We are a young company that builds driving and ride simulators. Three training centres are waiting for our first cabins, and we need a motion base that we can install and support ourselves. The product is a six-axis Stewart motion platform: six legs of changing length between a base on the floor and a moving frame under the cabin.

It works indoors, eight hours a day, inside a fence. Trainees board while it is parked. It arrives by forklift, plugs into one wall socket and takes its poses from our computer over Ethernet. If power fails or someone presses stop, the cabin must stay where it is. An operator's stop and the fence's gate must be able to join the stop circuit.

The cabin has three feet with M12 bolts at 70 mm pitch. From the platform's centre (x right, y rear), the front feet have three bolts each, centred at (±342, −200) mm on lines at 60° to x that run outward to the rear. The rear foot has two, at (0, 335) and (0, 405) mm.

The maker is a machine builder with cutting, forming, machining and welding shops, and has suppliers for castings, forgings, mouldings, profiles, heat treatment, coatings and electronics.

| Need | Target or limit |
|---|---|
| Yearly volume | 60 |
| Payload | 800 kg |
| Surge, sway from mid-position | ±130 mm |
| Heave from mid-position | ±125 mm |
| Roll, pitch, yaw | ±18° |
| Heave speed | 250 mm/s |
| Upward acceleration, full payload | 0.5 g |
| Floor area, controls included | 2.0 × 2.0 m |
| Parked height | 1.0 m at most |
| Mass | 600 kg at most |
| Forklift tines | 150 × 50 mm |
| Supply | 400 V three-phase, 16 A, IEC 60309 |
| Installed drive power | 6 kW |

The designer's answer:

## What each leg must carry

The legs lie flattest when parked, so that is where plain lifting loads them most. I put the lower joints at 755 mm radius and the upper ones at 350 mm, in close pairs turned by 60°. A parked leg is 825 mm long, runs 569 mm sideways and rises 598 mm, so its vertical share is 598/825 = 0.72.

With a top frame of about 70 kg, the moving mass is 870 kg:

- At rest, with the weight centred: 870 × 9.81 / (6 × 0.724) = 2.0 kN per leg.
- At 0.5 g upward: 1.5 × 1.96 = 2.9 kN.

A stroke of 300 mm gives 194 mm of heave below mid-stroke and 179 mm above it. Surge of 130 mm changes a leg by at most 81 mm from mid-stroke, and 18° of roll, pitch or yaw about the middle of the top face by at most about 93 mm. Both fit in the 150 mm available.

## Fitting 2 m of floor and 1 m of height

| Choice | Alternative | Why it loses |
|---|---|---|
| Cabinet on the base, between the legs | Cabinet beside the base | It is 606 mm across; beside a 1,800 mm base that makes 2.4 m |
| Base of welded hollow section | Solid 25 mm plate | 3.18 m² × 0.025 m × 7,850 kg/m³ = 620 kg, over the limit alone |
| Motor in line with the screw | Motor beside the barrel, with a belt | Shorter, but a broken belt parts the load from the motor's brake |
| Screw lead 5 mm | Lead 10 mm, same motor | Rated force halves to 1.8 kN, less than the parked load |
| Universal joints | Ball rod ends | They tilt about 15°; the platform alone tilts 18° |

The in-line leg is long, but the height limit allows it. The lower joints stand in pockets, on pads under the base tubes, so their centres are only 163 mm above the floor. The top face comes to 874 mm.

## Force and speed from one screw

Each leg has a 1 kW servo motor of 3.18 N m and 3,000 rpm, coupled directly to a 20 × 5 ball screw.

| Per leg | Needed | Available |
|---|---|---|
| Steady force | 2.0 kN parked | 2π × 3.18 × 0.9 / 0.005 = 3.6 kN |
| Torque at 0.5 g | 2.6 N m for the load + 1.5 N m for the rotating parts = 4.1 N m | 9.5 N m peak |
| Leg speed at 250 mm/s heave | 250 × 0.863 = 216 mm/s, fully extended | 250 mm/s |
| Holding without power | 2.0 kN parked | 5 N m brake: 2π × 5 / 0.005 = 6.3 kN |

The 1.5 N m is 3.4 × 10⁻⁴ kg m² at 4,460 rad/s², with the rotor and brake disc taken as steel cylinders. The 12 N m coupling covers the motor's peak.

Structure and joints have to stand the peak of 10.8 kN; forks, needle cups and frame welds are still to be worked out for it. Two angular contact bearings back to back take the screw's thrust. Fully extended, 335 mm of screw stands between bearing and nut. With a 17 mm core and pinned ends it buckles at π² × 206,000 × 4,100 / 335² = 74 kN.

## Carrying the load past the motor

The motor's case should not carry the cabin; only the corners of its flange lie in the load's path. Four 10 mm stainless tie rods run from the motor plate to the foot fork and clamp the motor's flange on the way. The weakest section in compression is at the spanner flats, where the rod is also tapped: 10,800 / 4 / 42 mm² = 64 MPa. If a leg pulls at its peak, the rods' M6 studs see 10,800 / 4 / 20.1 mm² = 134 MPa. Annealed 303 can yield at 190 MPa, which leaves too little for preload, so the rods must change to a stronger steel.

The barrel is a 65 mm square extrusion. One die gives the bore, two keyways, the screw ports and the slots for the limit switches. Acetal keys on the piston run in the keyways and stop the nut from turning.

## Joints that turn far without binding

Each joint has two forks and a cross with hardened pins in closed needle cups. At peak each cup takes 5.4 kN. Over 8.7 mm from the block to the middle of the pin's length in the cup, the 16 mm pin sees 47 N m / 400 mm³ = 117 MPa.

Two universal joints and a keyed slide give a leg five freedoms, and it needs six. A swivel between two needle thrust bearings at the rod's top adds the last. The motor and its cables therefore tilt with the leg but don't spin about it.

## Frames, pieces and processes

At 60 a year, sawn tube and laser-cut plate need no patterns and suit both frames. Fork seats are bored after welding, so weld distortion doesn't shift the joints sideways.

| Pieces | Material | Process |
|---|---|---|
| Base tubes 50 × 90 × 4; top tubes 30 × 70 × 3 and 60 × 40 × 3 | S235 | Sawn, welded, powder coated |
| Deck, pads, payload plates, feet | S235 | Laser; feet folded |
| Anchor forks, rod forks, cross blocks | 42CrMo4 | Milled |
| Foot forks | C45 | Milled |
| Cross pins | 100Cr6 | Turned, hardened, ground |
| Motor plates, housings, caps | 6061 | Milled, anodised |
| Pistons | 6061 | Turned, then milled |
| Barrels | 6063 | Extruded, bored |
| Rods | C45 tube | Turned, ground, chromed |
| Keys, tip guides | Acetal | Milled; turned |
| Cabinet, ducts | DC01, 2 mm | Laser, folded |

Motors, drives, screws, bearings, seals, switchgear and fans are bought.

## Power, braking heat and cables

The six 230 V drives are spread two to a phase: 2,000 / 230 = 8.7 A at unity power factor. Losses and rectifiers add to that, and the rectifiers' third harmonics add up in the neutral, so phase and neutral currents must be worked out for these drives, then measured.

Lowering the cabin returns energy. In a heave cycle that peaks at 250 mm/s, each leg returns on average 870 × 9.81 × 0.25 × 0.64 / 6 / 2 = 114 W before losses. Each drive has a 300 W braking resistor, screwed to a base rib that carries the heat away.

Motor, encoder and switch cables hang in a loop into the pocket, then run under a low duct to the cabinet. A rubber comb at the duct's mouth grips the motor and encoder cables; the thin switch leads are only guided. The stop button, the operator's stop and the gate act on both channels of a safety relay. It drops the contactor and the drives' safe-torque-off inputs, and the brakes close.

## Building and changing a leg

1. Weld, machine and coat the frames; fit resistors, switchgear and cabinet to the base.
2. Build each leg complete with both universal joints.
3. Stand the legs on their pads and bolt them from below, with the base on trestles.
4. Hold the legs in a jig, lower the top frame onto their pilots and bolt it from above.

To change a leg, prop the top frame, take off the bay cover if it hides the bolts, then undo eight bolts, two plugs and two switches. An L-key reaches the lower bolts from the side.

## Check against the brief

| Target | Verdict |
|---|---|
| 60 a year | Met: only the barrel needs a die of its own |
| 800 kg | Met parked with the weight centred, 2.0 of 3.6 kN; steep tilt is below |
| Surge, sway ±130 mm | Met: 81 of 150 mm leg travel |
| Heave ±125 mm | Met: 179 mm up, 194 mm down |
| Roll, pitch, yaw ±18° | Missed at full payload. The legs reach the angles, one motion at a time, but holding a steep tilt is not assured: at 20° a leg carries an estimated 4 kN or more, above its rated force. Each leg needs a 1 kW motor with more torque at a lower rated speed, still able to reach 2,600 rpm but limited to the present peak of 9.5 N m to spare the coupling and joints, and a brake to match; both must be sized from the leg forces at 18° with the cabin's centre of gravity, and will make the leg wider and heavier |
| 250 mm/s heave | Met: 290 mm/s at the slowest point, and 251 mm/s if the new motors reach only 2,600 rpm |
| 0.5 g | The present motors need 4.1 of 9.5 N m peak torque. The new ones have heavier rotors, so their need must be worked out; motor heating to be tested |
| 2.0 × 2.0 m | Met: 1.8 × 1.8 m |
| 1.0 m parked | Met: 879 mm over the cover's screws |
| 600 kg | Estimated at 500 kg with the present motors; to be weighed with the new ones |
| Tines 150 × 50 mm | Met from the front: ways 230 mm wide and 105 mm high |
| 400 V, 16 A | Inlet and breaker fit; phase and neutral currents to be worked out and tested |
| 6 kW | Met: six motors of 1 kW |
| Holds on stop | Missed: the brakes hold 6.3 kN per leg, enough when parked for boarding but not at a leg's peak of 10.8 kN; the new ones must be sized with the motors, and the cabin's drop before they close worked out, then tested |
| Eight hours a day | Not shown: the life of screws and bearings must be worked out from the rides' loads and speeds before release, then tested |
| Ethernet, outside stops, cabin bolts | Met: panel socket, eight-pole stop socket, tapped M12 holes in the given pattern |

One danger and one trade-off remain. When motions add up, the upper forks can meet and a leg can reach its peak force, so the controller refuses such poses. In case it fails to, a separate safety controller must watch the six leg lengths through sensors of its own and open the stop circuit before the forks meet or a leg outgrows its brake; its trip limits have to be worked out with the stopping distance. The rods have wipers but no bellows, which suits clean indoor air only.

The model below still has the 80 mm motors with their 5 N m brakes and the 303 tie rods, and no safety controller. All three changes hold up its release: nobody may ride before they are built in and tested.

design.py (build123d, millimetres) builds the pieces and their assembly, and ends with product, the parts list, where each made piece names the folder of its shop programs. Its other words: bodies: what moves as one, the first standing still; joins: how the copies of a body hold; joints: a tree, each at 0 in the pose drawn; loops: pins that close a linkage; couples: gears, screws, belts and cables; cables: drawn only; order: each copy with the way it comes from, and how far; show: about six seconds of the product at work; yearly: how many are made in a year; spec: the ratings, loads, sizes and flows of such a product; drives: what moves each axis; tools: tool points with their payload. Part 1 of 3:

FILE: design.py
"""Six-axis Stewart motion platform for 800 kg: six in-line servo cylinders between a welded base and a welded top frame."""

from collections import namedtuple
from math import atan, cos, degrees, radians, sin, sqrt, tan

from build123d import *


# ---- Joint layout
LEG = 825  # joint centre to joint centre, parked
STROKE = 300
SPARE = 5  # from each end of the stroke to its bumper
LOWER_R, LOWER_HALF = 755, 62  # lower joints: radius of a pair, and half its spacing
UPPER_R, UPPER_HALF = 350, 60
POCKETS = (90, 210, 330)  # bearings of the lower pairs
BAYS = (270, 30, 150)  # bearings of the upper pairs, and of the cabinet's short walls

# ---- Base
BASE_W, BASE_CUT, DECK_Z, DECK_T = 1800, 180, 200, 5
BASE_TUBE = (50, 90, 4)  # width, height, wall
POCKET_IN, POCKET_HALF = 565, 240
OPENING_R, OPENING_SIDE = 12, 190  # corner openings: radius, and the front edge of the triangles
REAR_OPENING = (600, 570)  # inner corner of each rear opening
FOOT_T, FORK_GAP, CORNER_FOOT_END = 4, (240, 470), 90  # a fork's way lies between the two distances
MID_FOOT_D = 150
LOWER_PAD_IN, LOWER_PAD_OUT, LOWER_PAD_HALF, LOWER_PAD_R, LOWER_PAD_T = 650, 885, 150, 70, 20
GUSSET, GUSSET_AT = (130, 80, 10), 132
RESISTOR, RESISTOR_SCREWS, RESISTOR_R, RESISTOR_LEAD_D = (30, 60, 176), 202, 340, 4  # a braking resistor lies on each long rib, under the deck
GLAND, GLAND_WAYS_R, GLAND_ROOM = (25, 8, 29, 28), 5.5, 40  # for their leads, M25 x 1.5: thread, its length, across flats, height
NAMEPLATE, NAMEPLATE_Y = (266, 76), -809
MAKER_PLATE, MAKER_PLATE_Y = (136, 46), -743
TAG_T = 1

# ---- Top frame
TOP_W, TOP_CUT = 1030, 145
RIM_TUBE, RAIL_TUBE = (30, 70, 3), (60, 40, 3)
BEAM_Y, RAIL_AT, OUTER_RUNG_R, BAY_RIB_T, BAY_RIB_TAP = -75, 192, 515, 15, 8
UPPER_PAD, UPPER_PAD_T, UPPER_PAD_CUT = (126, 420), 15, (42, 110)
PAYLOAD_T, PAYLOAD_FRONT, REAR_PLATE_W = 12, -283, 264
PAYLOAD_HOLE, PAYLOAD_PITCH, PAYLOAD_ANGLE = (342, -200), 70, 60  # three M12 on a slanting line
RAIL_HOLE_D, RAIL_HOLE_Y = 13, -308
BAY_COVER, BAY_COVER_AT, BAY_COVER_SCREWS = (190, 260, 3), (405, 30), (405, 460)

# ---- Universal joints
EAR_GAP, EAR_T, EAR_R = 48, 16, 17  # the leg pitches 70 degrees, and swings 35 at up to 50 of pitch
CUP_D, CUP_PRESS, CUP_FLOOR = 22, 0.06, 1.2  # drawn needle cup BK1616, 16 x 22 x 16
CUP_SEAT = 21.98  # 22 N6, the seat from which a drawn cup takes its grip and its size
PIN_D, PIN_PRESS, PIN_PLAY, PIN_REACH = 16, 0.04, 0.03, 38
WASHER = (18, 32, 1.5)
BLOCK_W, BLOCK_H, BLOCK_CHAMFER, WASHER_SEAT = 46, 30, 2, (32.4, 0.65)
ANCHOR_THROAT, ANCHOR_BASE, ANCHOR_HOLES = 42, (116, 56, 16), (96, 34)
ANCHOR_TROUGH, ROOT_R = 4, 2  # the trough between the ears clears the leg's fork
PILOT_D, PILOT_H, PILOT_PLAY = 20, 5, 0.1
FOOT_THROAT, FOOT_PLATE_T = 38, 16
ROD_THROAT, ROD_FORK_T, ROD_FORK_CHAMFER = 30, 15, 7
SCALLOP_L, SCALLOP_R, SCALLOP_DEPTH, ROD_FORK_WAIST = 24, 10, 6, 22  # the scallops clear the anchor fork's ears
LEAD_IN = 0.5

# ---- Cylinder, from the foot upward
PLATE_W, PLATE_CHAMFER, MOTOR_PLATE_T = 86, 4, 18
MOTOR_W, MOTOR_L, MOTOR_FLANGE_T = 80, 158, 8
MOTOR_PCD, MOTOR_PILOT, MOTOR_PILOT_H, MOTOR_SHAFT = 90, 70, 3, (19, 35)  # 80 mm servo flange
ROTOR_D = 44
SOCKET_H, POWER_PLUG, ENCODER_PLUG = 12, (80, 24, 66, 30), (140, 20, 46, 26)  # plugs: below the flange, diameter, height, bend
TIE_D, TIE_L, TIE_STUD, TIE_TAP, TIE_FLATS = 10, 154, 20, 17, (8, 5)  # flats: across, long; at the foot, where the rod stands out past the motor
BODY_W, BODY_CHAMFER, BODY_SCREWS = 65, 3, 48
M6_CLEAR, M6_HEAD, SCREW_SINK = 6.6, 11, 10
PASSAGE_D, CHAMBER_D, SPIGOT_H, SPIGOT_PLAY = 44, 50, 3, 0.05
HOUSING_L, SHOULDER_D, SHOULDER_T = 78, 35, 4
SLOT_W, SLOT_X, SLOT_Z, SLOT_DEPTH, KEY_HOLE_D, KEY_HOLE_Z = 5, 11, (3, 56), 3, 4, (8, 29)
BEARING = (15, 42, 13)  # angular contact ball bearing 7302
SHIM = (30, 41.9, 0.5)  # chosen so that the cap clamps the outer rings
BEARING_CAP_T, BEARING_CAP_BORE, CAP_SPIGOT_H = 18, 26, 4
BARREL_L, BARREL_R, BARREL_BORE, BARREL_SEAT, BARREL_TAP = 412, 4, 52, 53, 20
KEYWAY_W, KEYWAY_R = 8.2, 28.5
FLUTE, FLUTE_AT = (2.5, 1), 14
SWITCH, SWITCH_AT, SWITCH_PAST = (3, 4.6, 24), 6, 7  # in the underside; each is set to trip 2 mm past the stroke's end
C_SLOT = (4.2, 3.1)  # standard C-slot: diameter, opening
CABLE_CLIP, CABLE_CLIP_TUNNEL, CABLE_CLIP_Z = (26, 10, 16), (18, 4), 62  # holds the switch leads, this far below the motor's flange
NIPPLE_Z = 220
FRONT_CAP_T, FRONT_SPIGOT_H = 28, 13
BUSH_D, BUSH_L, BUSH_PRESS = 46, 34, 0.08
WIPER, WIPER_SQUEEZE = (40, 48, 5), (1, 0.4)  # squeezed on the diameter by its seat and by the rod
BUMPER = (42, 50, 5)

# ---- Screw, piston, rod and swivel
SCREW_D, SCREW_LEAD, SCREW_L = 20, 5, 466
DRIVE_END, LOCK_THREAD_L, DRIVE_KEY = (12, 20), 9, (4, 16)  # key to DIN 6885
COUPLING, COUPLING_GAP = (40, 40), 3
LOCKNUT = (25, 7)  # M15 x 1
TIP_D, TIP_L, CLIP_GROOVE, CLIP_T = 12, 19, 9, 1.1  # DIN 6799
GUIDE_D, GUIDE_L, GUIDE_PLAY = 27.6, 14, 0.1
NUT_D, NUT_L, NOSE_D, NOSE_L, FINE = 38, 30, 35, 15, 1.5  # ball nut with an M35 x 1.5 nose
PISTON_D, PISTON_L, ROD_SEAT_L, MAGNET_Z = 51, 75, 6, 22
GREASE_D = 3  # the piston's passage to the screw; it lies under the nipple at 160 mm of stroke
BAND, BAND_Z = (48.8, 51.8, 15), 50
GUIDE_KEY, GUIDE_KEY_R, GUIDE_KEY_Z = (8, 28, 5), 23, 28
MAGNET, MAGNET_PLAY = (6, 3), 0.1
ROD_D, ROD_PLAY, ROD_BORE, ROD_L, ROD_THREAD_L = 40, 0.15, 28, 380, 21
RELIEF_W, RELIEF_DEPTH = 3, 1.2
PLUG_D, PLUG_L, PLUG_FLANGE_T, PLUG_FLATS, ROD_RECESS_L = 32, 20, 4, 36, 36
THRUST, SWIVEL_BUSH_D, SWIVEL_BUSH_PRESS = (15, 28, 4), 17, 0.06  # needle thrust bearing AXK1528 with its two races
SWIVEL_HEAD, SWIVEL_THREAD, SWIVEL_PLAY, SWIVEL_END_PLAY = (24, 8), (12, 15), 0.05, 0.15

# ---- Cabinet
CAB_SHORT, CAB_LONG, CAB_H, SHEET_T = 300, 400, 245, 2
LID_SKIRT, LID_PLAY = 16, 0.5
LIP_W, LIP_HALF, CAB_SCREW_AT, RELIEF = 22, 180, 120, (2, 7)
DUCT_W, DUCT_H, DUCT_SCREWS = 90, 22, (315, 495)
GROMMET_T, GROMMET_SLOTS, CABLE_H = 5, (8.6, 6.6, 6.2), 9
PANEL, PANEL_Z, PANEL_SCREWS, WINDOW = (236, 186), 119, (212, 162), (196, 160)
CONTROL_PITCH, CONTROL_Y, CONTROL_HOLE = 48, 39, 22.3  # 22 mm controls to IEC 60947-5-1
LEGEND, LEGEND_Y = (42, 13), (72, 13)
DATA_HOLE, DATA_SCREWS = 24, 36
INLET_AT, INLET_W, INLET_T, INLET_SCREWS, INLET_HOLE = (-47, -38), 75, 7, 60, 56  # IEC 60309, 16 A
BREAKER_AT, BREAKER_NOSE, BREAKER_SCREWS, PILLAR_L = (47, -36), (72, 45), (85, 15), 65  # four modules to DIN 43880
FAN_W, FAN_T, FAN_SCREWS, FAN_HOLE, FAN_Z, FILTER_T = 120, 25, 105, 114, 120, 6
REMOTE_AT = (105, 0)  # socket of the outside stop loop, from the middle of the outlet fan
M3_CLEAR, M4_CLEAR, M5_CLEAR, M10_CLEAR = 3.4, 4.5, 5.5, 11
CLINCH = {3: (4.2, 6.3, 1.5), 4: (5.4, 7.9, 2)}  # self-clinching nuts: hole, body, height

# ---- Inside the cabinet
TRAY_NEAR, TRAY_FAR, TRAY_T, TRAY_LIFT, TRAY_SCREW = 235, 275, 4, 3, (205, 130)
BRACKET_R, BRACKET_W, BRACKET_H, BRACKET_FOOT, BRACKET_SCREW = 62, 120, 206, 55, 100
DRIVE, DRIVE_AT, DRIVE_Z, DRIVE_TAB = (150, 50, 165), 30, 106, 10  # deep, wide, high
FRONT_SOCKETS = ((-15, -42), (2, -10), (16, 20))  # motor, encoder, limit switches: across, height
TOP_SOCKETS, TOP_PITCH, SOCKET_OUT = (130, 95, 60), 16, 24  # mains, 24 V with safe torque off, CANopen
DIN_RAIL, DIN_HAT, DIN_T = (35, 7.5), 27, 1  # top-hat rail to IEC 60715
RAIL_R, RAIL_L, RAIL_SCREWS, SHORT_RAIL_L = 200, 180, 160, 100
Unit = namedtuple("Unit", "wide deep high nose nose_h poles")  # a unit on a rail
SUPPLY, SAFETY_RELAY, LINE_FILTER = Unit(63, 124, 112, 100, 4, 4), Unit(23, 100, 112, 76, 16, 3), Unit(50, 120, 88, 96, 24, 5)
CONTACTOR, TERMINALS, BREAKER = Unit(45, 78, 86, 54, 20, 4), Unit(48, 56, 44, 32, 8, 6), Unit(BREAKER_NOSE[0], 84, 62, BREAKER_NOSE[1], 16, 4)
SUPPLY_AT, SAFETY_RELAY_AT, LINE_FILTER_AT, CONTACTOR_AT, TERMINALS_AT = -35, 30, -55, 0, 55
BOARD, BOARD_SCREWS, BOARD_Y, BOARD_POST = (120, 80, 1.6), (110, 70), -170, 12
BOARD_PLUGS = {"supply": (-40, 32), "panel": (-18, 32), "fans": (18, 32), "bus": (38, 32), "host": (33, -22)}
EARTH_AT, DECK_EARTH_AT, LID_EARTH_AT = (-20, -240), (-105, -296), (-110, -215)
PANEL_EARTH_AT, SHELL_EARTH_AT = (-35, 13), (-108, -20)  # from the panel's middle; a legend plate and the panel cover the studs' heads
EARTH_STUD, EARTH_WASHER, LUG_T, LUG_L = (5, 12), (5.3, 10, 0.6), 1, 17
EARTH_BAR, EARTH_BAR_AT, EARTH_BAR_SCREWS, EARTH_BAR_PITCH = (64, 9, 8), (-85, -232), 52, 10

# ---- Worked out
BASE_IN = BASE_W / 2 - BASE_TUBE[0]
BASE_DIAGONAL = (BASE_W - BASE_CUT) / sqrt(2)
FRAME_Z = DECK_Z - DECK_T - BASE_TUBE[1]
ANCHOR_H = ANCHOR_THROAT + ANCHOR_BASE[2]
FORK_W = EAR_GAP + 2 * EAR_T
WASHER_Z = BLOCK_W / 2 - WASHER_SEAT[1]
LOWER = Vector(LOWER_R, LOWER_HALF, FRAME_Z + ANCHOR_H)
LEG_RUN = (Vector(UPPER_R, -UPPER_HALF).rotate(Axis.Z, 60) - Vector(LOWER_R, LOWER_HALF)).length
UPPER = Vector(UPPER_R, -UPPER_HALF, LOWER.Z + sqrt(LEG**2 - LEG_RUN**2))
UPPER_PAD_Z = UPPER.Z + ANCHOR_H
TOP_Z = UPPER_PAD_Z + UPPER_PAD_T + RAIL_TUBE[1]
TOP_IN = TOP_W / 2 - RIM_TUBE[0]
TOP_DIAGONAL = (TOP_W - TOP_CUT) / sqrt(2)
RAIL_IN, RAIL_OUT = RAIL_AT - RAIL_TUBE[0] / 2, RAIL_AT + RAIL_TUBE[0] / 2
SPINE_END = (RAIL_OUT + RIM_TUBE[0] / 2 * sin(radians(30))) / cos(radians(30))
BAY_RIB_R = UPPER_R + RAIL_TUBE[0] / 2
BAY_RIB_L = TOP_IN - BAY_RIB_R
TIE_PITCH = MOTOR_PCD / sqrt(2)
LEAD_Y = PLATE_W / 2 + 3
TIE_Z = FOOT_THROAT + FOOT_PLATE_T
MOTOR_Z = TIE_Z + TIE_L + MOTOR_FLANGE_T
HOUSING_Z = MOTOR_Z + MOTOR_PLATE_T
BEARING_CAP_Z = HOUSING_Z + HOUSING_L
SEAT_L = 2 * BEARING[2] + SPIGOT_H
BEARING_Z = BEARING_CAP_Z - SEAT_L
SCREW_Z = BEARING_Z - LOCK_THREAD_L - DRIVE_END[1]
COUPLING_Z = SCREW_Z - COUPLING_GAP - COUPLING[1] / 2
BARREL_Z = BEARING_CAP_Z + BEARING_CAP_T
FRONT_CAP_Z = BARREL_Z + BARREL_L
PISTON_Z = BARREL_Z + CAP_SPIGOT_H + BUMPER[2] + SPARE
ROD_Z = PISTON_Z + PISTON_L - ROD_SEAT_L - ROD_THREAD_L
PLUG_Z = ROD_Z + ROD_L
TIP_Z = SCREW_Z + SCREW_L - TIP_L
GREASE_Z = NUT_L + NOSE_L + GREASE_D / 2
SWIVEL_FOOT = PLUG_L + SWIVEL_END_PLAY + THRUST[2]
SWIVEL_L = SWIVEL_FOOT + PLUG_FLANGE_T + THRUST[2]
CAB_NEAR, CAB_FAR = (2 * CAB_SHORT + CAB_LONG) / sqrt(12), (CAB_SHORT + 2 * CAB_LONG) / sqrt(12)
WALL_H = CAB_H - 3 * SHEET_T
DUCT_IN = CAB_NEAR - 2 * SHEET_T
TRAY_Z = DECK_Z + TRAY_LIFT + TRAY_T

MIN, MAX = (Align.CENTER, Align.CENTER, Align.MIN), (Align.CENTER, Align.CENTER, Align.MAX)
CORNER = (Align.MIN, Align.MIN)


# ======================================================================== shared shapes
def polar(angle, r=1.0, t=0.0, z=0.0):
    """The point r out along a bearing and t to its left."""
    return Vector(r, t, z).rotate(Axis.Z, angle)


def grid(dx, dy, at=(0, 0)):
    return [(at[0] + i * dx / 2, at[1] + j * dy / 2) for i, j in ((1, 1), (-1, 1), (-1, -1), (1, -1))]


def crossing(a, b):
    """Where two lines meet; a line is (bearing of its normal, distance from the centre)."""
    m, n = polar(a[0]), polar(b[0])
    det = m.X * n.Y - m.Y * n.X
    return (a[1] * n.Y - b[1] * m.Y) / det, (b[1] * m.X - a[1] * n.X) / det


def bounded(*lines):
    return [crossing(a, b) for a, b in zip(lines, lines[1:] + lines[:1])]


def octagon(width, diagonal):
    return bounded(*[(a, diagonal if a % 90 else width / 2) for a in range(0, 360, 45)])


def hexagon(near, far):
    """Corners of the cabinet's outline, anticlockwise from the front wall's right end."""
    return bounded(*[(a % 360, far if a % 360 in BAYS else near) for a in range(270, 630, 60)])


def wall(angle, r, z=0.0):
    """An upright plane that looks outward along a bearing."""
    return Plane(polar(angle, r, 0, z), x_dir=polar(angle + 90), z_dir=polar(angle))


def turned(*points):
    """A piece of revolution about Z from its section, as (diameter, z)."""
    with BuildPart() as piece:
        with BuildSketch(Plane.XZ):
            Polygon(*[(d / 2, z) for d, z in points], align=None)
        revolve(axis=Axis.Z)
    return piece.part


def ring(bore, outside, length):
    return turned((bore, 0), (outside, 0), (outside, length), (bore, length))


def mouth(d, z, way):
    """The lead-in of a bore of diameter d that opens at z toward way (1 or -1)."""
    return turned((0, z), (d + 2 * LEAD_IN, z), (d, z - way * LEAD_IN), (0, z - way * LEAD_IN))


def spigot(d, z, height):
    """A register that rises by height from z, with its lead-in."""
    end = z + height
    return turned((0, z), (d, z), (d, end - LEAD_IN * height / abs(height)), (d - 2 * LEAD_IN, end), (0, end))


def cut_square(width, corner):
    with BuildSketch() as outline:
        Rectangle(width, width)
        chamfer(outline.vertices(), corner)
    return outline.sketch


def folded(points, t):
    """The section of sheet that is folded along a middle line, with an inner radius of one thickness."""
    with BuildSketch() as section:
        with BuildLine():
            FilletPolyline(*points, radius=1.5 * t)
        trace(line_width=t)
    return section.sketch


def tray(outline, height, t):
    """A sheet with a flange folded up along each side; the flanges meet edge to edge."""
    corners = [Vector(p) for p in outline]
    sides = [(b - a) for a, b in zip(corners, corners[1:] + corners[:1])]
    setback = [tan(radians(a.get_angle(b) / 2)) for a, b in zip(sides[-1:] + sides, sides + sides[:1])]
    with BuildPart() as piece:
        with BuildSketch():
            Polygon(*outline, align=None)
            offset(amount=-2 * t, kind=Kind.INTERSECTION)
        extrude(amount=t)
        for corner, side, first, last in zip(corners, sides, setback, setback[1:]):
            end = Plane(corner, x_dir=Vector(0, 0, 1).cross(side), z_dir=side)
            with BuildSketch(end.offset(2 * t * first + t / 2)):
                with Locations((2 * t, 2 * t)):
                    Circle(2 * t)
                    Circle(t, mode=Mode.SUBTRACT)
                Rectangle(2 * t, 2 * t, align=CORNER, mode=Mode.INTERSECT)
            extrude(amount=side.length - 2 * t * (first + last) - t)
            with BuildSketch(end.offset(t * first + t / 10)):
                with Locations((0, 2 * t)):
                    Rectangle(t, height - 2 * t, align=CORNER)
            extrude(amount=side.length - t * (first + last) - t / 5)
    return piece.part


def plate(length, width, t, corner):
    with BuildPart() as piece:
        with BuildSketch():
            RectangleRounded(length, width, corner)
        extrude(amount=t)
    return piece.part


# ======================================================================== frame tubes
Member = namedtuple("Member", "section length mitres place")


def member(section, line, *ends):
    """A tube along a line, sawn off at two other lines."""
    along, across = polar(line[0] - 90), polar(line[0])
    cuts = sorted((Vector(crossing(line, end)).dot(along), -degrees(atan(across.dot(polar(end[0])) / along.dot(polar(end[0]))))) for end in ends)
    start = along * cuts[0][0] + across * line[1]
    return Member(section, cuts[1][0] - cuts[0][0], (cuts[0][1], cuts[1][1]), Location(start, (0, 0, line[0] - 90)))


def rim(section, width, diagonal):
    """The side and the corner tube of an eight-sided rim."""
    mitre = (diagonal - width / 2) / (2 * sin(radians(22.5)))
    side = member(section, (270, (width - section[0]) / 2), (22.5, mitre), (157.5, mitre))
    return side, member(section, (315, diagonal - section[0] / 2), (22.5, mitre), (247.5, mitre))


def corner_radius(section):
    return 1.5 * section[2]


RIB_AT = POCKET_HALF + BASE_TUBE[0] / 2
BASE_RIM, BASE_CORNER = rim(BASE_TUBE, BASE_W, BASE_DIAGONAL)
REAR_RIB = member(BASE_TUBE, (0, RIB_AT), (120, 0), (90, BASE_IN))
SIDE_RIB = member(BASE_TUBE, (60, RIB_AT), (120, 0), (0, BASE_IN))
FRONT_RIB = member(BASE_TUBE, (240, RIB_AT), (0, 0), (315, BASE_DIAGONAL - BASE_TUBE[0]))
INNER_RIB = member(BASE_TUBE, (0, POCKET_IN - BASE_TUBE[0] / 2), (90, POCKET_HALF), (270, POCKET_HALF))
OUTER_RIB = member(BASE_TUBE, (330, BASE_IN + BASE_TUBE[0] / 2), (240, POCKET_HALF), (0, BASE_IN))
TOP_RIM, TOP_CORNER = rim(RIM_TUBE, TOP_W, TOP_DIAGONAL)
BEAM_FRONT, BEAM_REAR = (90, BEAM_Y - RIM_TUBE[0] / 2), (90, BEAM_Y + RIM_TUBE[0] / 2)
BEAM = member(RIM_TUBE, (90, BEAM_Y), (0, TOP_IN), (180, TOP_IN))
SPINE = member(RIM_TUBE, (180, 0), BEAM_REAR, (90, SPINE_END))
FRONT_RAIL = member(RAIL_TUBE, (180, 0), (270, TOP_IN), BEAM_FRONT)
REAR_RAIL = member(RAIL_TUBE, (120, RAIL_AT), (0, RIM_TUBE[0] / 2), (45, TOP_DIAGONAL - RIM_TUBE[0]))
SIDE_RAIL = member(RAIL_TUBE, (300, RAIL_AT), BEAM_REAR, (0, TOP_IN))
INNER_RUNG = member(RAIL_TUBE, (0, UPPER_R), (90, RAIL_IN), (270, RAIL_IN))
OUTER_RUNG = member(RAIL_TUBE, (30, OUTER_RUNG_R), (120, RAIL_IN), (0, TOP_IN))


def tube(m):
    """Rectangular hollow section to EN 10219, along X, mitred at both ends."""
    width, height, t = m.section
    first, last = (tan(radians(a)) * width for a in m.mitres)
    with BuildPart() as piece:
        with BuildSketch(Plane.YZ.offset(-2 * width)):
            RectangleRounded(width, height, corner_radius(m.section))
            RectangleRounded(width - 2 * t, height - 2 * t, corner_radius(m.section) - t, mode=Mode.SUBTRACT)
        extrude(amount=m.length + 4 * width)
        with BuildSketch():
            Polygon((-first, -width), (m.length - last, -width), (m.length + last, width), (first, width), align=None)
        extrude(amount=height, both=True, mode=Mode.INTERSECT)
    return piece.part


# ======================================================================== base
def make_base_rim():
    return tube(BASE_RIM)


def make_base_corner():
    return tube(BASE_CORNER)


RESISTOR_HOLES = [(0, e * RESISTOR_SCREWS / 2) for e in (1, -1)]


def rib_taps(m, pocket):
    """Where a braking resistor's screws enter the inner wall of a rib that runs along a pocket's bearing."""
    return [(abs(RESISTOR_R + r - m.place.position.dot(polar(pocket))), -BASE_TUBE[0] / 2, 0) for _, r in RESISTOR_HOLES]


def long_rib(m, pocket):
    with BuildPart() as piece:
        add(tube(m))
        with Locations(*rib_taps(m, pocket)):
            Cylinder(4 / 2, 4 * BASE_TUBE[2], rotation=(90, 0, 0), mode=Mode.SUBTRACT)  # M4
    return piece.part


def make_rear_rib():
    return long_rib(REAR_RIB, POCKETS[0])


def make_side_rib():
    return long_rib(SIDE_RIB, POCKETS[2])


def make_front_rib():
    return long_rib(FRONT_RIB, POCKETS[2])


def make_inner_rib():
    return tube(INNER_RIB)


def make_outer_rib():
    return tube(OUTER_RIB)


CAB_SCREWS = [polar(a, CAB_NEAR + LIP_W - 8, s * CAB_SCREW_AT) for a in POCKETS for s in (1, -1)]
DUCT_HOLES = [polar(a, r) for a in POCKETS for r in DUCT_SCREWS]
TRAY_SCREWS = [polar(a, TRAY_SCREW[0], s * TRAY_SCREW[1]) for a in POCKETS for s in (1, -1)]
DECK_HOLES = [*CAB_SCREWS, *DUCT_HOLES, *TRAY_SCREWS, DECK_EARTH_AT]


def make_deck():
    with BuildSketch() as openings:
        Polygon(*bounded((0, BASE_IN), (150, -BASE_W / 2), (240, OPENING_SIDE)), align=None)
        Polygon(*bounded((0, BASE_IN), (45, BASE_DIAGONAL - BASE_TUBE[0]), (90, BASE_IN), (180, -REAR_OPENING[0]), (270, -REAR_OPENING[1])), align=None)
        fillet(openings.vertices(), OPENING_R)
        mirror(about=Plane.YZ)
    with BuildPart() as piece:
        with BuildSketch():
            Polygon(*octagon(BASE_W, BASE_DIAGONAL), align=None)
            add(openings.sketch, mode=Mode.SUBTRACT)
            with PolarLocations((POCKET_IN + BASE_IN) / 2, 3, POCKETS[0]):
                RectangleRounded(BASE_IN - POCKET_IN, 2 * POCKET_HALF, DECK_T, mode=Mode.SUBTRACT)
            with Locations(*DECK_HOLES):
                Circle(5 / 2, mode=Mode.SUBTRACT)  # M5
            Circle(GLAND[0] / 2, mode=Mode.SUBTRACT)  # M25 x 1.5
        extrude(amount=DECK_T)
    return piece.part


def make_corner_foot():
    """Folded pan under a corner, about the corner of the base's square."""
    end = BASE_W / 2 - FORK_GAP[1]
    return tray([(BASE_CUT, 0), (end, 0), (end, CORNER_FOOT_END), (CORNER_FOOT_END, end), (0, end), (0, BASE_CUT)], FRAME_Z, FOOT_T)


def make_middle_foot():
    return tray(grid(2 * FORK_GAP[0], MID_FOOT_D), FRAME_Z, FOOT_T)


LOWER_SEATS = [(0, s * LOWER_HALF) for s in (1, -1)]
LOWER_BOLTS = [p for seat in LOWER_SEATS for p in grid(*ANCHOR_HOLES[::-1], seat)]
UPPER_SEATS = [(0, s * UPPER_HALF) for s in (1, -1)]
UPPER_BOLTS = [p for seat in UPPER_SEATS for p in grid(*ANCHOR_HOLES, seat)]


def make_lower_pad():
    """Carries a pair of anchor forks; the origin lies between them, on the underside."""
    with BuildPart() as piece:
        with BuildSketch() as outline:
            with Locations((LOWER_PAD_IN - LOWER_R, -LOWER_PAD_HALF)):
                Rectangle(LOWER_PAD_OUT - LOWER_PAD_IN, 2 * LOWER_PAD_HALF, align=CORNER)
            fillet(outline.vertices().group_by(Axis.X)[0], LOWER_PAD_R)
            with Locations(*LOWER_SEATS):
                Circle(PILOT_D / 2, mode=Mode.SUBTRACT)
            with Locations(*LOWER_BOLTS):
                Circle(M10_CLEAR / 2, mode=Mode.SUBTRACT)
        extrude(amount=LOWER_PAD_T)
        with Locations(*LOWER_SEATS):
            add(mouth(PILOT_D, LOWER_PAD_T, 1), mode=Mode.SUBTRACT)
    return piece.part


def make_gusset():
    length, height, t = GUSSET
    with BuildPart() as piece:
        with BuildSketch():
            Polygon((0, 0), (length, 0), (length, t), (t, height), (0, height), align=None)
        extrude(amount=t)
    return piece.part


def make_nameplate():
    return plate(*NAMEPLATE, TAG_T, 3)


def make_maker_plate():
    return plate(*MAKER_PLATE, TAG_T, 2)


# ======================================================================== top frame
def make_top_rim():
    return tube(TOP_RIM)


def make_top_corner():
    return tube(TOP_CORNER)


def make_cross_beam():
    return tube(BEAM)


def make_spine():
    return tube(SPINE)


def make_front_rail():
    with BuildPart() as piece:
        add(tube(FRONT_RAIL))
        with Locations((TOP_IN + RAIL_HOLE_Y, 0, 0)):
            Cylinder(RAIL_HOLE_D / 2, RAIL_TUBE[1], align=MIN, mode=Mode.SUBTRACT)
    return piece.part


def make_rear_rail():
    return tube(REAR_RAIL)


def make_side_rail():
    return tube(SIDE_RAIL)


def make_inner_rung():
    return tube(INNER_RUNG)


def make_outer_rung():
    return tube(OUTER_RUNG)


def make_bay_rib():
    with BuildPart() as piece:
        with BuildSketch(Plane.YZ):
            Rectangle(BAY_RIB_T, RAIL_TUBE[1])
        extrude(amount=BAY_RIB_L)
        with Locations(*[(r - BAY_RIB_R, 0, RAIL_TUBE[1] / 2) for r in BAY_COVER_SCREWS]):
            Cylinder(4 / 2, BAY_RIB_TAP, align=MAX, mode=Mode.SUBTRACT)  # M4 for a cover
            Cylinder(3.3 / 2, BAY_RIB_TAP + 3, align=MAX, mode=Mode.SUBTRACT)
    return piece.part


def make_upper_pad():
    with BuildPart() as piece:
        with BuildSketch():
            x, y = UPPER_PAD[0] / 2, UPPER_PAD[1] / 2
            half = [(x, y), (UPPER_PAD_CUT[0] - x, y), (-x, y - UPPER_PAD_CUT[1])]
            Polygon(*half, *[(u, -v) for u, v in half[::-1]], align=None)
            with Locations(*UPPER_SEATS):
                Circle(PILOT_D / 2, mode=Mode.SUBTRACT)
            with Locations(*UPPER_BOLTS):
                Circle(M10_CLEAR / 2, mode=Mode.SUBTRACT)
        extrude(amount=UPPER_PAD_T)
        with Locations(*UPPER_SEATS):
            add(mouth(PILOT_D, 0, -1), mode=Mode.SUBTRACT)
    return piece.part


PAYLOAD_HOLES = [Vector(PAYLOAD_HOLE) + polar(PAYLOAD_ANGLE, k * PAYLOAD_PITCH) - Vector(RAIL_OUT, PAYLOAD_FRONT) for k in (-1, 0, 1)]


def make_payload_plate():
    with BuildPart() as piece:
        with BuildSketch():
            Rectangle(TOP_IN - RAIL_OUT, BEAM_FRONT[1] - PAYLOAD_FRONT, align=CORNER)
            with Locations(*PAYLOAD_HOLES):
                Circle(12 / 2, mode=Mode.SUBTRACT)  # M12
        extrude(amount=PAYLOAD_T)
    return piece.part


REAR_PLATE_HOLES = [(0, y) for y in (PAYLOAD_PITCH, 2 * PAYLOAD_PITCH)]


def make_rear_plate():
    """Fills the V between the rear rails; the origin is the spine's end."""
    half = REAR_PLATE_W / 2
    outline = bounded((0, half), (90, TOP_IN), (180, half), (240, -RAIL_OUT), (270, -SPINE_END), (300, -RAIL_OUT))
    with BuildPart() as piece:
        with BuildSketch():
            Polygon(*[(x, y - SPINE_END) for x, y in outline], align=None)
            with Locations(*REAR_PLATE_HOLES):
                Circle(12 / 2, mode=Mode.SUBTRACT)  # M12
        extrude(amount=PAYLOAD_T)
    return piece.part


def make_bay_cover():
    with BuildPart() as piece:
        add(plate(*BAY_COVER, 3))
        with Locations(*[(r - BAY_COVER_AT[0], -BAY_COVER_AT[1]) for r in BAY_COVER_SCREWS]):
            Cylinder(M4_CLEAR / 2, BAY_COVER[2], align=MIN, mode=Mode.SUBTRACT)
    return piece.part


# ======================================================================== universal joints
def ears(throat):
    """Two bored ears about the X axis, rooted at z = -throat."""
    with BuildPart() as pair:
        with BuildSketch(Plane.YZ.offset(EAR_GAP / 2)):
            Circle(EAR_R)
            Rectangle(2 * EAR_R, throat, align=(Align.CENTER, Align.MAX))
            Circle(CUP_SEAT / 2, mode=Mode.SUBTRACT)
        extrude(amount=EAR_T)
        with Locations(Plane.YZ):
            add(mouth(CUP_SEAT, FORK_W / 2, 1), mode=Mode.SUBTRACT)
        mirror(about=Plane.YZ)
    return pair.part


def make_anchor_fork():
    """The fixed fork of each joint, on the base and under the top frame."""
    with BuildPart() as piece:
        with BuildSketch(Plane.XY.offset(-ANCHOR_H)):
            RectangleRounded(*ANCHOR_BASE[:2], 6)
            with Locations(*grid(*ANCHOR_HOLES)):
                Circle(10 / 2, mode=Mode.SUBTRACT)  # M10
        extrude(amount=ANCHOR_BASE[2])
        add(ears(ANCHOR_THROAT))
        seams = piece.edges().filter_by(GeomType.LINE).filter_by_position(Axis.Z, -ANCHOR_THROAT - 0.1, -ANCHOR_THROAT + 0.1)
        fillet([e for e in seams if abs(e.center().X) < FORK_W / 2 + 1 and abs(e.center().Y) < EAR_R + 1], ROOT_R)
        with BuildSketch(Plane.XZ), Locations((0, -ANCHOR_THROAT - ANCHOR_TROUGH)):
            RectangleRounded(EAR_GAP, 4 * ANCHOR_TROUGH, ROOT_R, align=(Align.CENTER, Align.MIN))
        extrude(amount=ANCHOR_BASE[1], both=True, mode=Mode.SUBTRACT)
        add(spigot(PILOT_D - PILOT_PLAY, -ANCHOR_H, -PILOT_H))
    return piece.part


def make_foot_fork():
    """Closes the motor cage, and stands on the lower cross."""
    with BuildPart() as piece:
        with BuildSketch(Plane.XY.offset(-TIE_Z)):
            add(cut_square(PLATE_W, PLATE_CHAMFER))
            with Locations(*grid(TIE_PITCH, TIE_PITCH)):
                Circle(M6_CLEAR / 2, mode=Mode.SUBTRACT)
        extrude(amount=FOOT_PLATE_T)
        add(ears(FOOT_THROAT))
    return piece.part


def make_rod_fork():
    with BuildPart() as piece:
        with BuildSketch(Plane.XZ) as back:
            with Locations((0, -ROD_THROAT)):
                Rectangle(FORK_W, ROD_FORK_T, align=(Align.CENTER, Align.MAX))
            chamfer(back.vertices().group_by(Axis.Y)[0], ROD_FORK_CHAMFER)
        extrude(amount=EAR_R, both=True)
        Cylinder(SWIVEL_THREAD[0] / 2, ROD_THROAT + ROD_FORK_T, align=MAX, mode=Mode.SUBTRACT)  # M12
        with BuildSketch(Plane.XY.offset(-ROD_THROAT)), GridLocations(0, ROD_FORK_WAIST + 2 * SCALLOP_R, 1, 2):
            SlotCenterToCenter(SCALLOP_L, 2 * SCALLOP_R)
        extrude(amount=-SCALLOP_DEPTH, mode=Mode.SUBTRACT)
        add(ears(ROD_THROAT))
    return piece.part


def make_cross_block():
    with BuildPart() as piece:
        add(extrude(cut_square(BLOCK_W, BLOCK_CHAMFER), BLOCK_H / 2, both=True, mode=Mode.PRIVATE))
        with Locations(*[wall(a, 0) for a in range(0, 360, 90)]):
            Cylinder(PIN_D / 2, BLOCK_W, align=MIN, mode=Mode.SUBTRACT)
            add(mouth(PIN_D, WASHER_Z, 1), mode=Mode.SUBTRACT)
            with Locations((0, 0, WASHER_Z)):  # holds a thrust washer while the joint is built
                Cylinder(WASHER_SEAT[0] / 2, WASHER_SEAT[1], align=MIN, mode=Mode.SUBTRACT)
    return piece.part


PIN_SEAT, PIN_JOURNAL = PIN_D + PIN_PRESS, PIN_D - PIN_PLAY
SHORT_PIN_Z = PIN_SEAT / 2


def make_long_pin():
    half = [(PIN_SEAT, WASHER_Z - 1), (PIN_JOURNAL, WASHER_Z), (PIN_JOURNAL, PIN_REACH - 1), (PIN_JOURNAL - 2, PIN_REACH), (0, PIN_REACH)]
    return turned(*[(d, -z) for d, z in half[::-1]], *half)


def make_short_pin():
    """Pressed in until it stops on the long pin."""
    seat, length = WASHER_Z - SHORT_PIN_Z, PIN_REACH - SHORT_PIN_Z
    return turned((0, 0), (PIN_SEAT - 1, 0), (PIN_SEAT, 0.5), (PIN_SEAT, seat - 1), (PIN_JOURNAL, seat), (PIN_JOURNAL, length - 1), (PIN_JOURNAL - 2, length), (0, length))


def make_needle_cup():
    d = CUP_SEAT + CUP_PRESS
    return turned((PIN_D, 0), (d - 1, 0), (d, 0.5), (d, EAR_T), (0, EAR_T), (0, EAR_T - CUP_FLOOR), (PIN_D, EAR_T - CUP_FLOOR))


def make_thrust_washer():
    return ring(*WASHER)


# ======================================================================== cylinder
def make_tie_rod():
    """Clamps the motor's flange to the motor plate, and carries the leg's load past the motor."""
    across, length = TIE_FLATS
    with BuildPart() as piece:
        add(turned((6, 0), (TIE_D, 0), (TIE_D, TIE_L), (6, TIE_L), (6, TIE_L + TIE_STUD - 0.7), (4.6, TIE_L + TIE_STUD), (0, TIE_L + TIE_STUD),
                   (0, TIE_TAP + 4), (5, TIE_TAP + 4), (5, TIE_TAP), (6, TIE_TAP)))  # M6 at both ends
        with Locations(*[(s * (across + TIE_D) / 2, 0) for s in (1, -1)]):
            Box(TIE_D, TIE_D, length, align=MIN, mode=Mode.SUBTRACT)
    return piece.part


def body_section(height):
    """A slice of the cylinder's square body with its four screw holes."""
    with BuildPart() as piece:
        with BuildSketch():
            add(cut_square(BODY_W, BODY_CHAMFER))
            with Locations(*grid(BODY_SCREWS, BODY_SCREWS)):
                Circle(M6_CLEAR / 2, mode=Mode.SUBTRACT)
        extrude(amount=height)
    return piece.part


def make_motor_plate():
    with BuildPart() as piece:
        with BuildSketch():
            add(cut_square(PLATE_W, PLATE_CHAMFER))
            with Locations(*grid(TIE_PITCH, TIE_PITCH)):
                Circle(6 / 2, mode=Mode.SUBTRACT)  # M6
            with Locations(*grid(BODY_SCREWS, BODY_SCREWS)):
                Circle(M6_CLEAR / 2, mode=Mode.SUBTRACT)
        extrude(amount=MOTOR_PLATE_T)
        add(spigot(CHAMBER_D - SPIGOT_PLAY, MOTOR_PLATE_T, SPIGOT_H))
        Cylinder(PASSAGE_D / 2, MOTOR_PLATE_T + SPIGOT_H, align=MIN, mode=Mode.SUBTRACT)
        Cylinder(MOTOR_PILOT / 2, MOTOR_PILOT_H + LEAD_IN, align=MIN, mode=Mode.SUBTRACT)
        add(mouth(MOTOR_PILOT, 0, -1), mode=Mode.SUBTRACT)
        with Locations(*grid(BODY_SCREWS, BODY_SCREWS)):
            Cylinder(M6_HEAD / 2, SCREW_SINK, align=MIN, mode=Mode.SUBTRACT)
    return piece.part


KEY_HOLES = [(s * SLOT_X, z) for s, z in zip((1, -1), KEY_HOLE_Z)]


def make_bearing_housing():
    """Holds the thrust pair; the coupling turns below it, and its clamp screws are reached through a hole in each of the two slots."""
    shoulder = HOUSING_L - SEAT_L
    with BuildPart() as piece:
        add(body_section(HOUSING_L))
        add(turned((0, 0), (CHAMBER_D, 0), (CHAMBER_D, shoulder - SHOULDER_T), (SHOULDER_D, shoulder - SHOULDER_T), (SHOULDER_D, shoulder),
                   (BEARING[1], shoulder), (BEARING[1], HOUSING_L), (0, HOUSING_L)), mode=Mode.SUBTRACT)
        add([mouth(CHAMBER_D, 0, -1), mouth(BEARING[1], HOUSING_L, 1)], mode=Mode.SUBTRACT)
        with BuildSketch(Plane.XZ.offset(-BODY_W / 2)):
            with Locations(*[(s * SLOT_X, sum(SLOT_Z) / 2) for s in (1, -1)]):
                SlotOverall(SLOT_Z[1] - SLOT_Z[0], SLOT_W, rotation=90)
        extrude(amount=SLOT_DEPTH, mode=Mode.SUBTRACT)
        with BuildSketch(Plane.XZ.offset(-BODY_W / 2)):
            with Locations(*KEY_HOLES):
                Circle(KEY_HOLE_D / 2)
        extrude(amount=BODY_W / 2, mode=Mode.SUBTRACT)
    return piece.part


def make_bearing_cap():
    with BuildPart() as piece:
        add(body_section(BEARING_CAP_T))
        add(spigot(BEARING[1] - SPIGOT_PLAY, 0, SHIM[2] - SPIGOT_H))
        add(spigot(BARREL_SEAT - SPIGOT_PLAY, BEARING_CAP_T, CAP_SPIGOT_H))
        Cylinder(BEARING_CAP_BORE / 2, 4 * BEARING_CAP_T, mode=Mode.SUBTRACT)
        Cylinder(SHOULDER_D / 2, SPIGOT_H, align=MAX, mode=Mode.SUBTRACT)
    return piece.part


def barrel_section(bore=BARREL_BORE):
    with BuildSketch() as section:
        RectangleRounded(BODY_W, BODY_W, BARREL_R)
        Circle(bore / 2, mode=Mode.SUBTRACT)
        Rectangle(2 * KEYWAY_R, KEYWAY_W, mode=Mode.SUBTRACT)
        with Locations(*grid(BODY_SCREWS, BODY_SCREWS)):
            Circle(5 / 2, mode=Mode.SUBTRACT)  # screw ports at the core size of M6
        with PolarLocations(BODY_W / 2, 3, 0, 270), GridLocations(0, 2 * FLUTE_AT, 1, 2):
            Rectangle(2 * FLUTE[1], FLUTE[0], mode=Mode.SUBTRACT)
        with Locations((SWITCH_AT, -BODY_W / 2), (-SWITCH_AT, -BODY_W / 2)):
            Rectangle(C_SLOT[1], 2 * SWITCH[1] - C_SLOT[0], mode=Mode.SUBTRACT)
            with Locations((0, SWITCH[1] - C_SLOT[0] / 2)):
                Circle(C_SLOT[0] / 2, mode=Mode.SUBTRACT)
    return section.sketch


BARREL_SEATS = (CAP_SPIGOT_H + 1, FRONT_SPIGOT_H + 1)


def make_barrel():
    with BuildPart() as piece:
        extrude(barrel_section(), BARREL_L)
        for z, align, seat, way in zip((0, BARREL_L), (MIN, MAX), BARREL_SEATS, (-1, 1)):
            with Locations((0, 0, z)):
                Cylinder(BARREL_SEAT / 2, seat, align=align, mode=Mode.SUBTRACT)
                with Locations(*grid(BODY_SCREWS, BODY_SCREWS)):
                    Cylinder(6 / 2, BARREL_TAP, align=align, mode=Mode.SUBTRACT)  # M6
        with Locations(wall(90, 0, NIPPLE_Z)):
            Cylinder(6 / 2, BODY_W, align=MIN, mode=Mode.SUBTRACT)  # M6
    return piece.part


FRONT_SPIGOT_D = BARREL_SEAT - SPIGOT_PLAY - BUSH_PRESS  # it grows as the bush is pressed in


def make_front_cap():
    land, recess = BUSH_L - FRONT_SPIGOT_H, FRONT_CAP_T - WIPER[2]
    with BuildPart() as piece:
        add(body_section(FRONT_CAP_T))
        add(spigot(FRONT_SPIGOT_D, 0, -FRONT_SPIGOT_H))
        add(turned((0, -FRONT_SPIGOT_H), (BUSH_D, -FRONT_SPIGOT_H), (BUSH_D, land), (ROD_D + 1, land), (ROD_D + 1, recess), (WIPER[1], recess),
                   (WIPER[1], FRONT_CAP_T), (0, FRONT_CAP_T)), mode=Mode.SUBTRACT)
        add([mouth(BUSH_D, -FRONT_SPIGOT_H, -1), mouth(WIPER[1], FRONT_CAP_T, 1)], mode=Mode.SUBTRACT)
        with Locations(*[(x, y, FRONT_CAP_T) for x, y in grid(BODY_SCREWS, BODY_SCREWS)]):
            Cylinder(M6_HEAD / 2, SCREW_SINK, align=MAX, mode=Mode.SUBTRACT)
    return piece.part


def make_rod_bush():
    d = BUSH_D + BUSH_PRESS
    return turned((ROD_D + 1, 0), (d, 0), (d, BUSH_L - 1), (d - 1, BUSH_L), (ROD_D, BUSH_L), (ROD_D, LEAD_IN))


def make_piston():
    seat = PISTON_L - ROD_SEAT_L
    with BuildPart() as piece:
        add(turned((NUT_D + 1, 0), (PISTON_D - 1, 0), (PISTON_D, LEAD_IN), (PISTON_D, BAND_Z), (BAND[0], BAND_Z), (BAND[0], BAND_Z + BAND[2]),
                   (PISTON_D, BAND_Z + BAND[2]), (PISTON_D, PISTON_L - LEAD_IN), (PISTON_D - 1, PISTON_L), (ROD_D + 1, PISTON_L), (ROD_D, PISTON_L - LEAD_IN),
                   (ROD_D, seat), (NOSE_D, seat), (NOSE_D, NUT_L), (NUT_D, NUT_L), (NUT_D, LEAD_IN)))  # M35 x 1.5 between the two seats
        with BuildSketch(wall(0, GUIDE_KEY_R, GUIDE_KEY_Z), wall(180, GUIDE_KEY_R, GUIDE_KEY_Z)):
            SlotOverall(GUIDE_KEY[1], GUIDE_KEY[0], rotation=90)
        extrude(amount=GUIDE_KEY[2], mode=Mode.SUBTRACT)
        with Locations(wall(270, PISTON_D / 2 - MAGNET[1] - LEAD_IN, MAGNET_Z)):
            Cylinder((MAGNET[0] + MAGNET_PLAY) / 2, 2 * MAGNET[1], align=MIN, mode=Mode.SUBTRACT)
        with Locations(wall(90, 0, MAGNET_Z)):
            Cylinder(5 / 2, PISTON_D, align=MIN, mode=Mode.SUBTRACT)  # M5
        with Locations(wall(90, 0, GREASE_Z)):
            Cylinder(GREASE_D / 2, PISTON_D, align=MIN, mode=Mode.SUBTRACT)
    return piece.part


def make_guide_key():
    with BuildPart() as piece:
        with BuildSketch():
            SlotOverall(GUIDE_KEY[1] - 0.1, GUIDE_KEY[0] - 0.1, rotation=90)
        extrude(amount=GUIDE_KEY[2])
    return piece.part


def make_rod():
    d, root = ROD_D - ROD_PLAY, NOSE_D - 2 * RELIEF_DEPTH
    relief, tapped = ROD_THREAD_L - RELIEF_W, ROD_L - PLUG_L - 3
    return turned((ROD_BORE + 2, 0), (NOSE_D - 2, 0), (NOSE_D, 1), (NOSE_D, relief), (root, relief), (root, ROD_THREAD_L), (d - 1, ROD_THREAD_L),
                  (d, ROD_THREAD_L + LEAD_IN), (d, ROD_L - 2), (d - 1.5, ROD_L), (PLUG_D, ROD_L), (PLUG_D, tapped), (PLUG_D - FINE, tapped),
                  (PLUG_D - FINE, ROD_L - ROD_RECESS_L), (ROD_BORE, ROD_L - ROD_RECESS_L), (ROD_BORE, 1))  # M35 x 1.5 below, M32 x 1.5 above


def make_tip_guide():
    bore = TIP_D + GUIDE_PLAY
    return turned((bore, 0), (GUIDE_D - 2, 0), (GUIDE_D, 1), (GUIDE_D, GUIDE_L - 1), (GUIDE_D - 2, GUIDE_L), (bore, GUIDE_L))


def make_rod_plug():
    root, d = PLUG_D - 2 * RELIEF_DEPTH, ROD_D - 1
    with BuildPart() as piece:
        add(turned((SWIVEL_BUSH_D + 1, -PLUG_L), (PLUG_D - 2, -PLUG_L), (PLUG_D, 1 - PLUG_L), (PLUG_D, -RELIEF_W), (root, -RELIEF_W), (root, 0), (d, 0),
                   (d, PLUG_FLANGE_T), (SWIVEL_BUSH_D, PLUG_FLANGE_T), (SWIVEL_BUSH_D, LEAD_IN - PLUG_L)))  # M32 x 1.5
        Box(PLUG_FLATS, 2 * ROD_D, 4 * PLUG_L, mode=Mode.INTERSECT)
    return piece.part


def make_swivel_pin():
    """Goes up through both thrust bearings into the rod fork, and seats on its shoulder."""
    d, (thread, length) = THRUST[0] - SWIVEL_PLAY, SWIVEL_THREAD
    with BuildPart() as piece:
        add(turned((0, 0), (d, 0), (d, SWIVEL_L - 0.3), (d - 0.6, SWIVEL_L), (thread - 2.6, SWIVEL_L), (thread - 2.6, SWIVEL_L + RELIEF_W), (thread, SWIVEL_L + RELIEF_W),
                   (thread, SWIVEL_L + length - 1), (thread - 2, SWIVEL_L + length), (0, SWIVEL_L + length)))  # M12
        with BuildSketch():
            RegularPolygon(SWIVEL_HEAD[0] / 2, 6, major_radius=False)
        extrude(amount=-SWIVEL_HEAD[1])
    return piece.part


# ---- bought parts of a leg
def make_motor():
    """The origin is the middle of the flange's face; brake and encoder lie under the rear covers."""
    with BuildPart() as piece:
        with BuildSketch() as flange:
            add(cut_square(MOTOR_W, PLATE_CHAMFER))
            with Locations(*grid(TIE_PITCH, TIE_PITCH)):
                Circle(M6_CLEAR / 2, mode=Mode.SUBTRACT)
        extrude(amount=-MOTOR_FLANGE_T)
        with BuildSketch():
            Rectangle(MOTOR_W, MOTOR_W)
            with Locations(*grid(MOTOR_W + 2, MOTOR_W + 2)):
                RectangleRounded(31, 31, 6, mode=Mode.SUBTRACT)
        extrude(amount=-MOTOR_L)
        with BuildSketch(Plane.XY.offset(-20)):  # flutes of the stator
            with Locations(*grid(MOTOR_W, 36)):
                Rectangle(3, 4)
        extrude(amount=-78, mode=Mode.SUBTRACT)
        with BuildSketch(Plane.XY.offset(-102), Plane.XY.offset(-126)):  # seams of brake and encoder cover
            Rectangle(2 * MOTOR_W, 2 * MOTOR_W)
            Rectangle(MOTOR_W - 2, MOTOR_W - 2, mode=Mode.SUBTRACT)
        extrude(amount=-1, mode=Mode.SUBTRACT)
        with Locations(wall(0, MOTOR_W / 2, -72), wall(180, MOTOR_W / 2, -72)):  # rating plates
            Box(24, 34, 0.6, align=MIN)
        for below, d, _, _ in (POWER_PLUG, ENCODER_PLUG):
            with Locations(wall(90, MOTOR_W / 2, -below)):
                Box(d + 4, d + 4, 3, align=MIN)
                Cylinder(d / 2 - 2, SOCKET_H, align=MIN)
        add(spigot(MOTOR_PILOT - SPIGOT_PLAY, 0, MOTOR_PILOT_H))
        add(turned((0, MOTOR_PILOT_H), (MOTOR_SHAFT[0] + 0.1, MOTOR_PILOT_H), (MOTOR_SHAFT[0] + 0.1, -16), (ROTOR_D + 1, -16), (ROTOR_D + 1, -100), (15.1, -100), (15.1, -108),
                   (58, -108), (58, -114), (15.1, -114), (15.1, -134), (44, -134), (44, -146), (0, -146)), mode=Mode.SUBTRACT)
    return piece.part


def make_motor_shaft():
    d, length = MOTOR_SHAFT
    with BuildPart() as piece:
        add(turned((0, length), (d - 1, length), (d, length - LEAD_IN), (d, -22), (ROTOR_D, -22), (ROTOR_D, -94), (15, -94), (15, -108.2), (56, -108.2), (56, -113.8),
                   (15, -113.8), (15, -140), (36, -140), (36, -142), (0, -142)))  # shaft, magnets, brake disc, code disc
        with BuildSketch(wall(90, 0, length - 14)):
            SlotOverall(24, 6, rotation=90)
        extrude(amount=d / 2 + 2.5)
    return piece.part


def motor_plug(size):
    """Right-angle circular plug; its axis is Z and its cable leaves toward -Y."""
    _, d, height, bend = size
    top = height + SOCKET_H
    with BuildPart() as piece:
        add(turned((d - 4, 4), (d + 5, 4), (d + 5, 20), (d, 20), (d, 24), (d + 3, 24), (d + 3, 30), (d - 4, 30), (d - 4, top - bend), (0, top - bend), (0, SOCKET_H), (d - 4, SOCKET_H)))
        with BuildSketch(Plane.XY.offset(top - bend)):
            Circle(d / 2 - 2)
        revolve(axis=Axis((0, -bend, top - bend), (1, 0, 0)), revolution_arc=90)
        with Locations(wall(270, bend, top)):
            add(turned((0, 0), (d, 0), (d, 9), (d - 6, 9), (d - 10, 18), (0, 18)))
    return piece.part


def make_power_plug():
    return motor_plug(POWER_PLUG)


def make_encoder_plug():
    return motor_plug(ENCODER_PLUG)

def make_coupling():
    d, length = COUPLING
    with BuildPart() as piece:
        add(turned((MOTOR_SHAFT[0], 0), (d, 0), (d, 17), (d - 4, 17), (d - 4, length - 17), (d, length - 17), (d, length), (DRIVE_END[0], length),
                   (DRIVE_END[0], length / 2 + 1), (MOTOR_SHAFT[0], length / 2 + 1)))
        with Locations(wall(90, 0, length / 4), wall(90, 0, length / 4 + 1)):
            Box(6, length / 2, MOTOR_SHAFT[0] / 2 + 2.8, align=MIN, mode=Mode.SUBTRACT)
        with Locations(wall(90, 0, 3 * length / 4)):
            Box(DRIVE_KEY[0], length / 2, DRIVE_END[0] / 2 + 1.8, align=MIN, mode=Mode.SUBTRACT)
        with Locations(*[(x, d / 2, z + HOUSING_Z - COUPLING_Z) for x, z in KEY_HOLES]):  # heads of the clamp screws
            Cylinder(3.5, 16, rotation=(90, 0, 0), mode=Mode.SUBTRACT)
    return piece.part


DRIVE_KEY_R = DRIVE_END[0] / 2 - 2.5


def make_ball_screw():
    """Bought with its ends machined. The ball track is left plain"""
    journal, tip = BEARING_Z + 2 * BEARING[2] - SCREW_Z, SCREW_L - TIP_L
    groove = tip + GUIDE_L + 2 * GUIDE_PLAY
    with BuildPart() as piece:
        add(turned((0, 0), (DRIVE_END[0] - 1, 0), (DRIVE_END[0], LEAD_IN), DRIVE_END, (BEARING[0], DRIVE_END[1]), (BEARING[0], journal), (SCREW_D, journal),
                   (SCREW_D, tip), (TIP_D, tip), (TIP_D, groove), (CLIP_GROOVE, groove), (CLIP_GROOVE, groove + CLIP_T + 0.05), (TIP_D, groove + CLIP_T + 0.05),
                   (TIP_D, SCREW_L - LEAD_IN), (TIP_D - 1, SCREW_L), (0, SCREW_L)))
        add(make_drive_key().moved(wall(90, DRIVE_KEY_R, DRIVE_END[1] / 2).location), mode=Mode.SUBTRACT)
    return piece.part


def make_drive_key():
    with BuildPart() as piece:
        with BuildSketch():
            SlotOverall(DRIVE_KEY[1], DRIVE_KEY[0], rotation=90)
        extrude(amount=DRIVE_KEY[0])
    return piece.part


def make_ball_nut():
    d, bore = NUT_D - 0.04, SCREW_D + 0.1
    return turned((bore, 0), (d, 0), (d, NUT_L), (NOSE_D, NUT_L), (NOSE_D, NUT_L + NOSE_L), (bore, NUT_L + NOSE_L))


def make_bearing_inner_ring():
    d, _, width = BEARING
    return turned((d, 0), (25, 0), (25, 2.5), (30, 5), (30, width - 5), (25, width - 2.5), (25, width), (d, width))


def make_bearing_outer_ring():
    """Balls and cage are drawn as one with the ring"""
    _, d, width = BEARING
    return turned((32, 0), (d, 0), (d, width), (32, width), (32, width - 1), (25.1, width - 1), (25.1, width - 2.45), (30.1, width - 4.95), (30.1, 4.95), (25.1, 2.45), (25.1, 1), (32, 1))


def make_bearing_shim():
    return ring(*SHIM)


def make_locknut():
    with BuildPart() as piece:
        add(ring(BEARING[0], *LOCKNUT))
        with PolarLocations(LOCKNUT[0] / 2, 4):
            Box(4, 4, LOCKNUT[1], align=MIN, mode=Mode.SUBTRACT)
    return piece.part


def make_wear_band():
    return ring(*BAND)


def make_bumper():
    return ring(*BUMPER)


def make_wiper():
    """Drawn free: its seat and the rod both squeeze it."""
    d, seat, height = WIPER
    outside, lip = seat + WIPER_SQUEEZE[0], d - ROD_PLAY - WIPER_SQUEEZE[1]
    return turned((d + 2, 0), (outside, 0), (outside, height), (d + 4, height), (d + 1, height + 1.5), (lip, height + 1.5), (lip, height), (d + 2, 3))


def make_thrust_bearing():
    return ring(*THRUST)


def make_swivel_bush():
    return ring(THRUST[0], SWIVEL_BUSH_D + SWIVEL_BUSH_PRESS, PLUG_L)


def make_magnet():
    with BuildPart() as piece:
        Cylinder(MAGNET[0] / 2, MAGNET[1], align=MIN)
    return piece.part


def make_limit_switch():
    """Drops into the C-slot; a quarter turn of its screw sets a cam under the slot's lips. The cam is left off"""
    wide, high, length = SWITCH
    with BuildPart() as piece:
        with BuildSketch():
            SlotOverall(high, wide, rotation=90)
        extrude(amount=length / 2, both=True)
    return piece.part


def make_cable_clip():
    wide, high, length = CABLE_CLIP
    with BuildPart() as piece:
        Box(wide, length, high, align=MIN)
        with Locations((0, 0, LEAD_Y - MOTOR_W / 2)):
            Box(CABLE_CLIP_TUNNEL[0], length, CABLE_CLIP_TUNNEL[1], mode=Mode.SUBTRACT)
    return piece.part


def make_grease_nipple():
    with BuildPart() as piece:
        add(turned((0, -5), (6, -5), (6, 3), (4.5, 5), (6.5, 7.5), (6.5, 8.5), (3.5, 10), (0, 10)))
        with BuildSketch():
            RegularPolygon(7 / 2, 6, major_radius=False)
        extrude(amount=3)
    return piece.part


def make_tip_clip():
    with BuildPart() as piece:
        add(ring(CLIP_GROOVE, 18.5, CLIP_T))
        Box(CLIP_GROOVE - 1.4, 20, 10, align=(Align.CENTER, Align.MAX, Align.CENTER), mode=Mode.SUBTRACT)
    return piece.part


# ======================================================================== cabinet
LID_SCREWS = [polar(a, CAB_NEAR - LIP_W + 8) for a in POCKETS]
PANEL_HOLES = grid(*PANEL_SCREWS)
CONTROLS = [((k - 1.5) * CONTROL_PITCH, CONTROL_Y) for k in range(4)]  # data socket, selector, start, stop
DATA_HOLES = [(CONTROLS[0][0] + s * DATA_SCREWS / 2, CONTROL_Y) for s in (1, -1)]
INLET_HOLES = grid(INLET_SCREWS, INLET_SCREWS, INLET_AT)
BREAKER_HOLES = grid(*BREAKER_SCREWS, BREAKER_AT)
FAN_HOLES = grid(FAN_SCREWS, FAN_SCREWS)
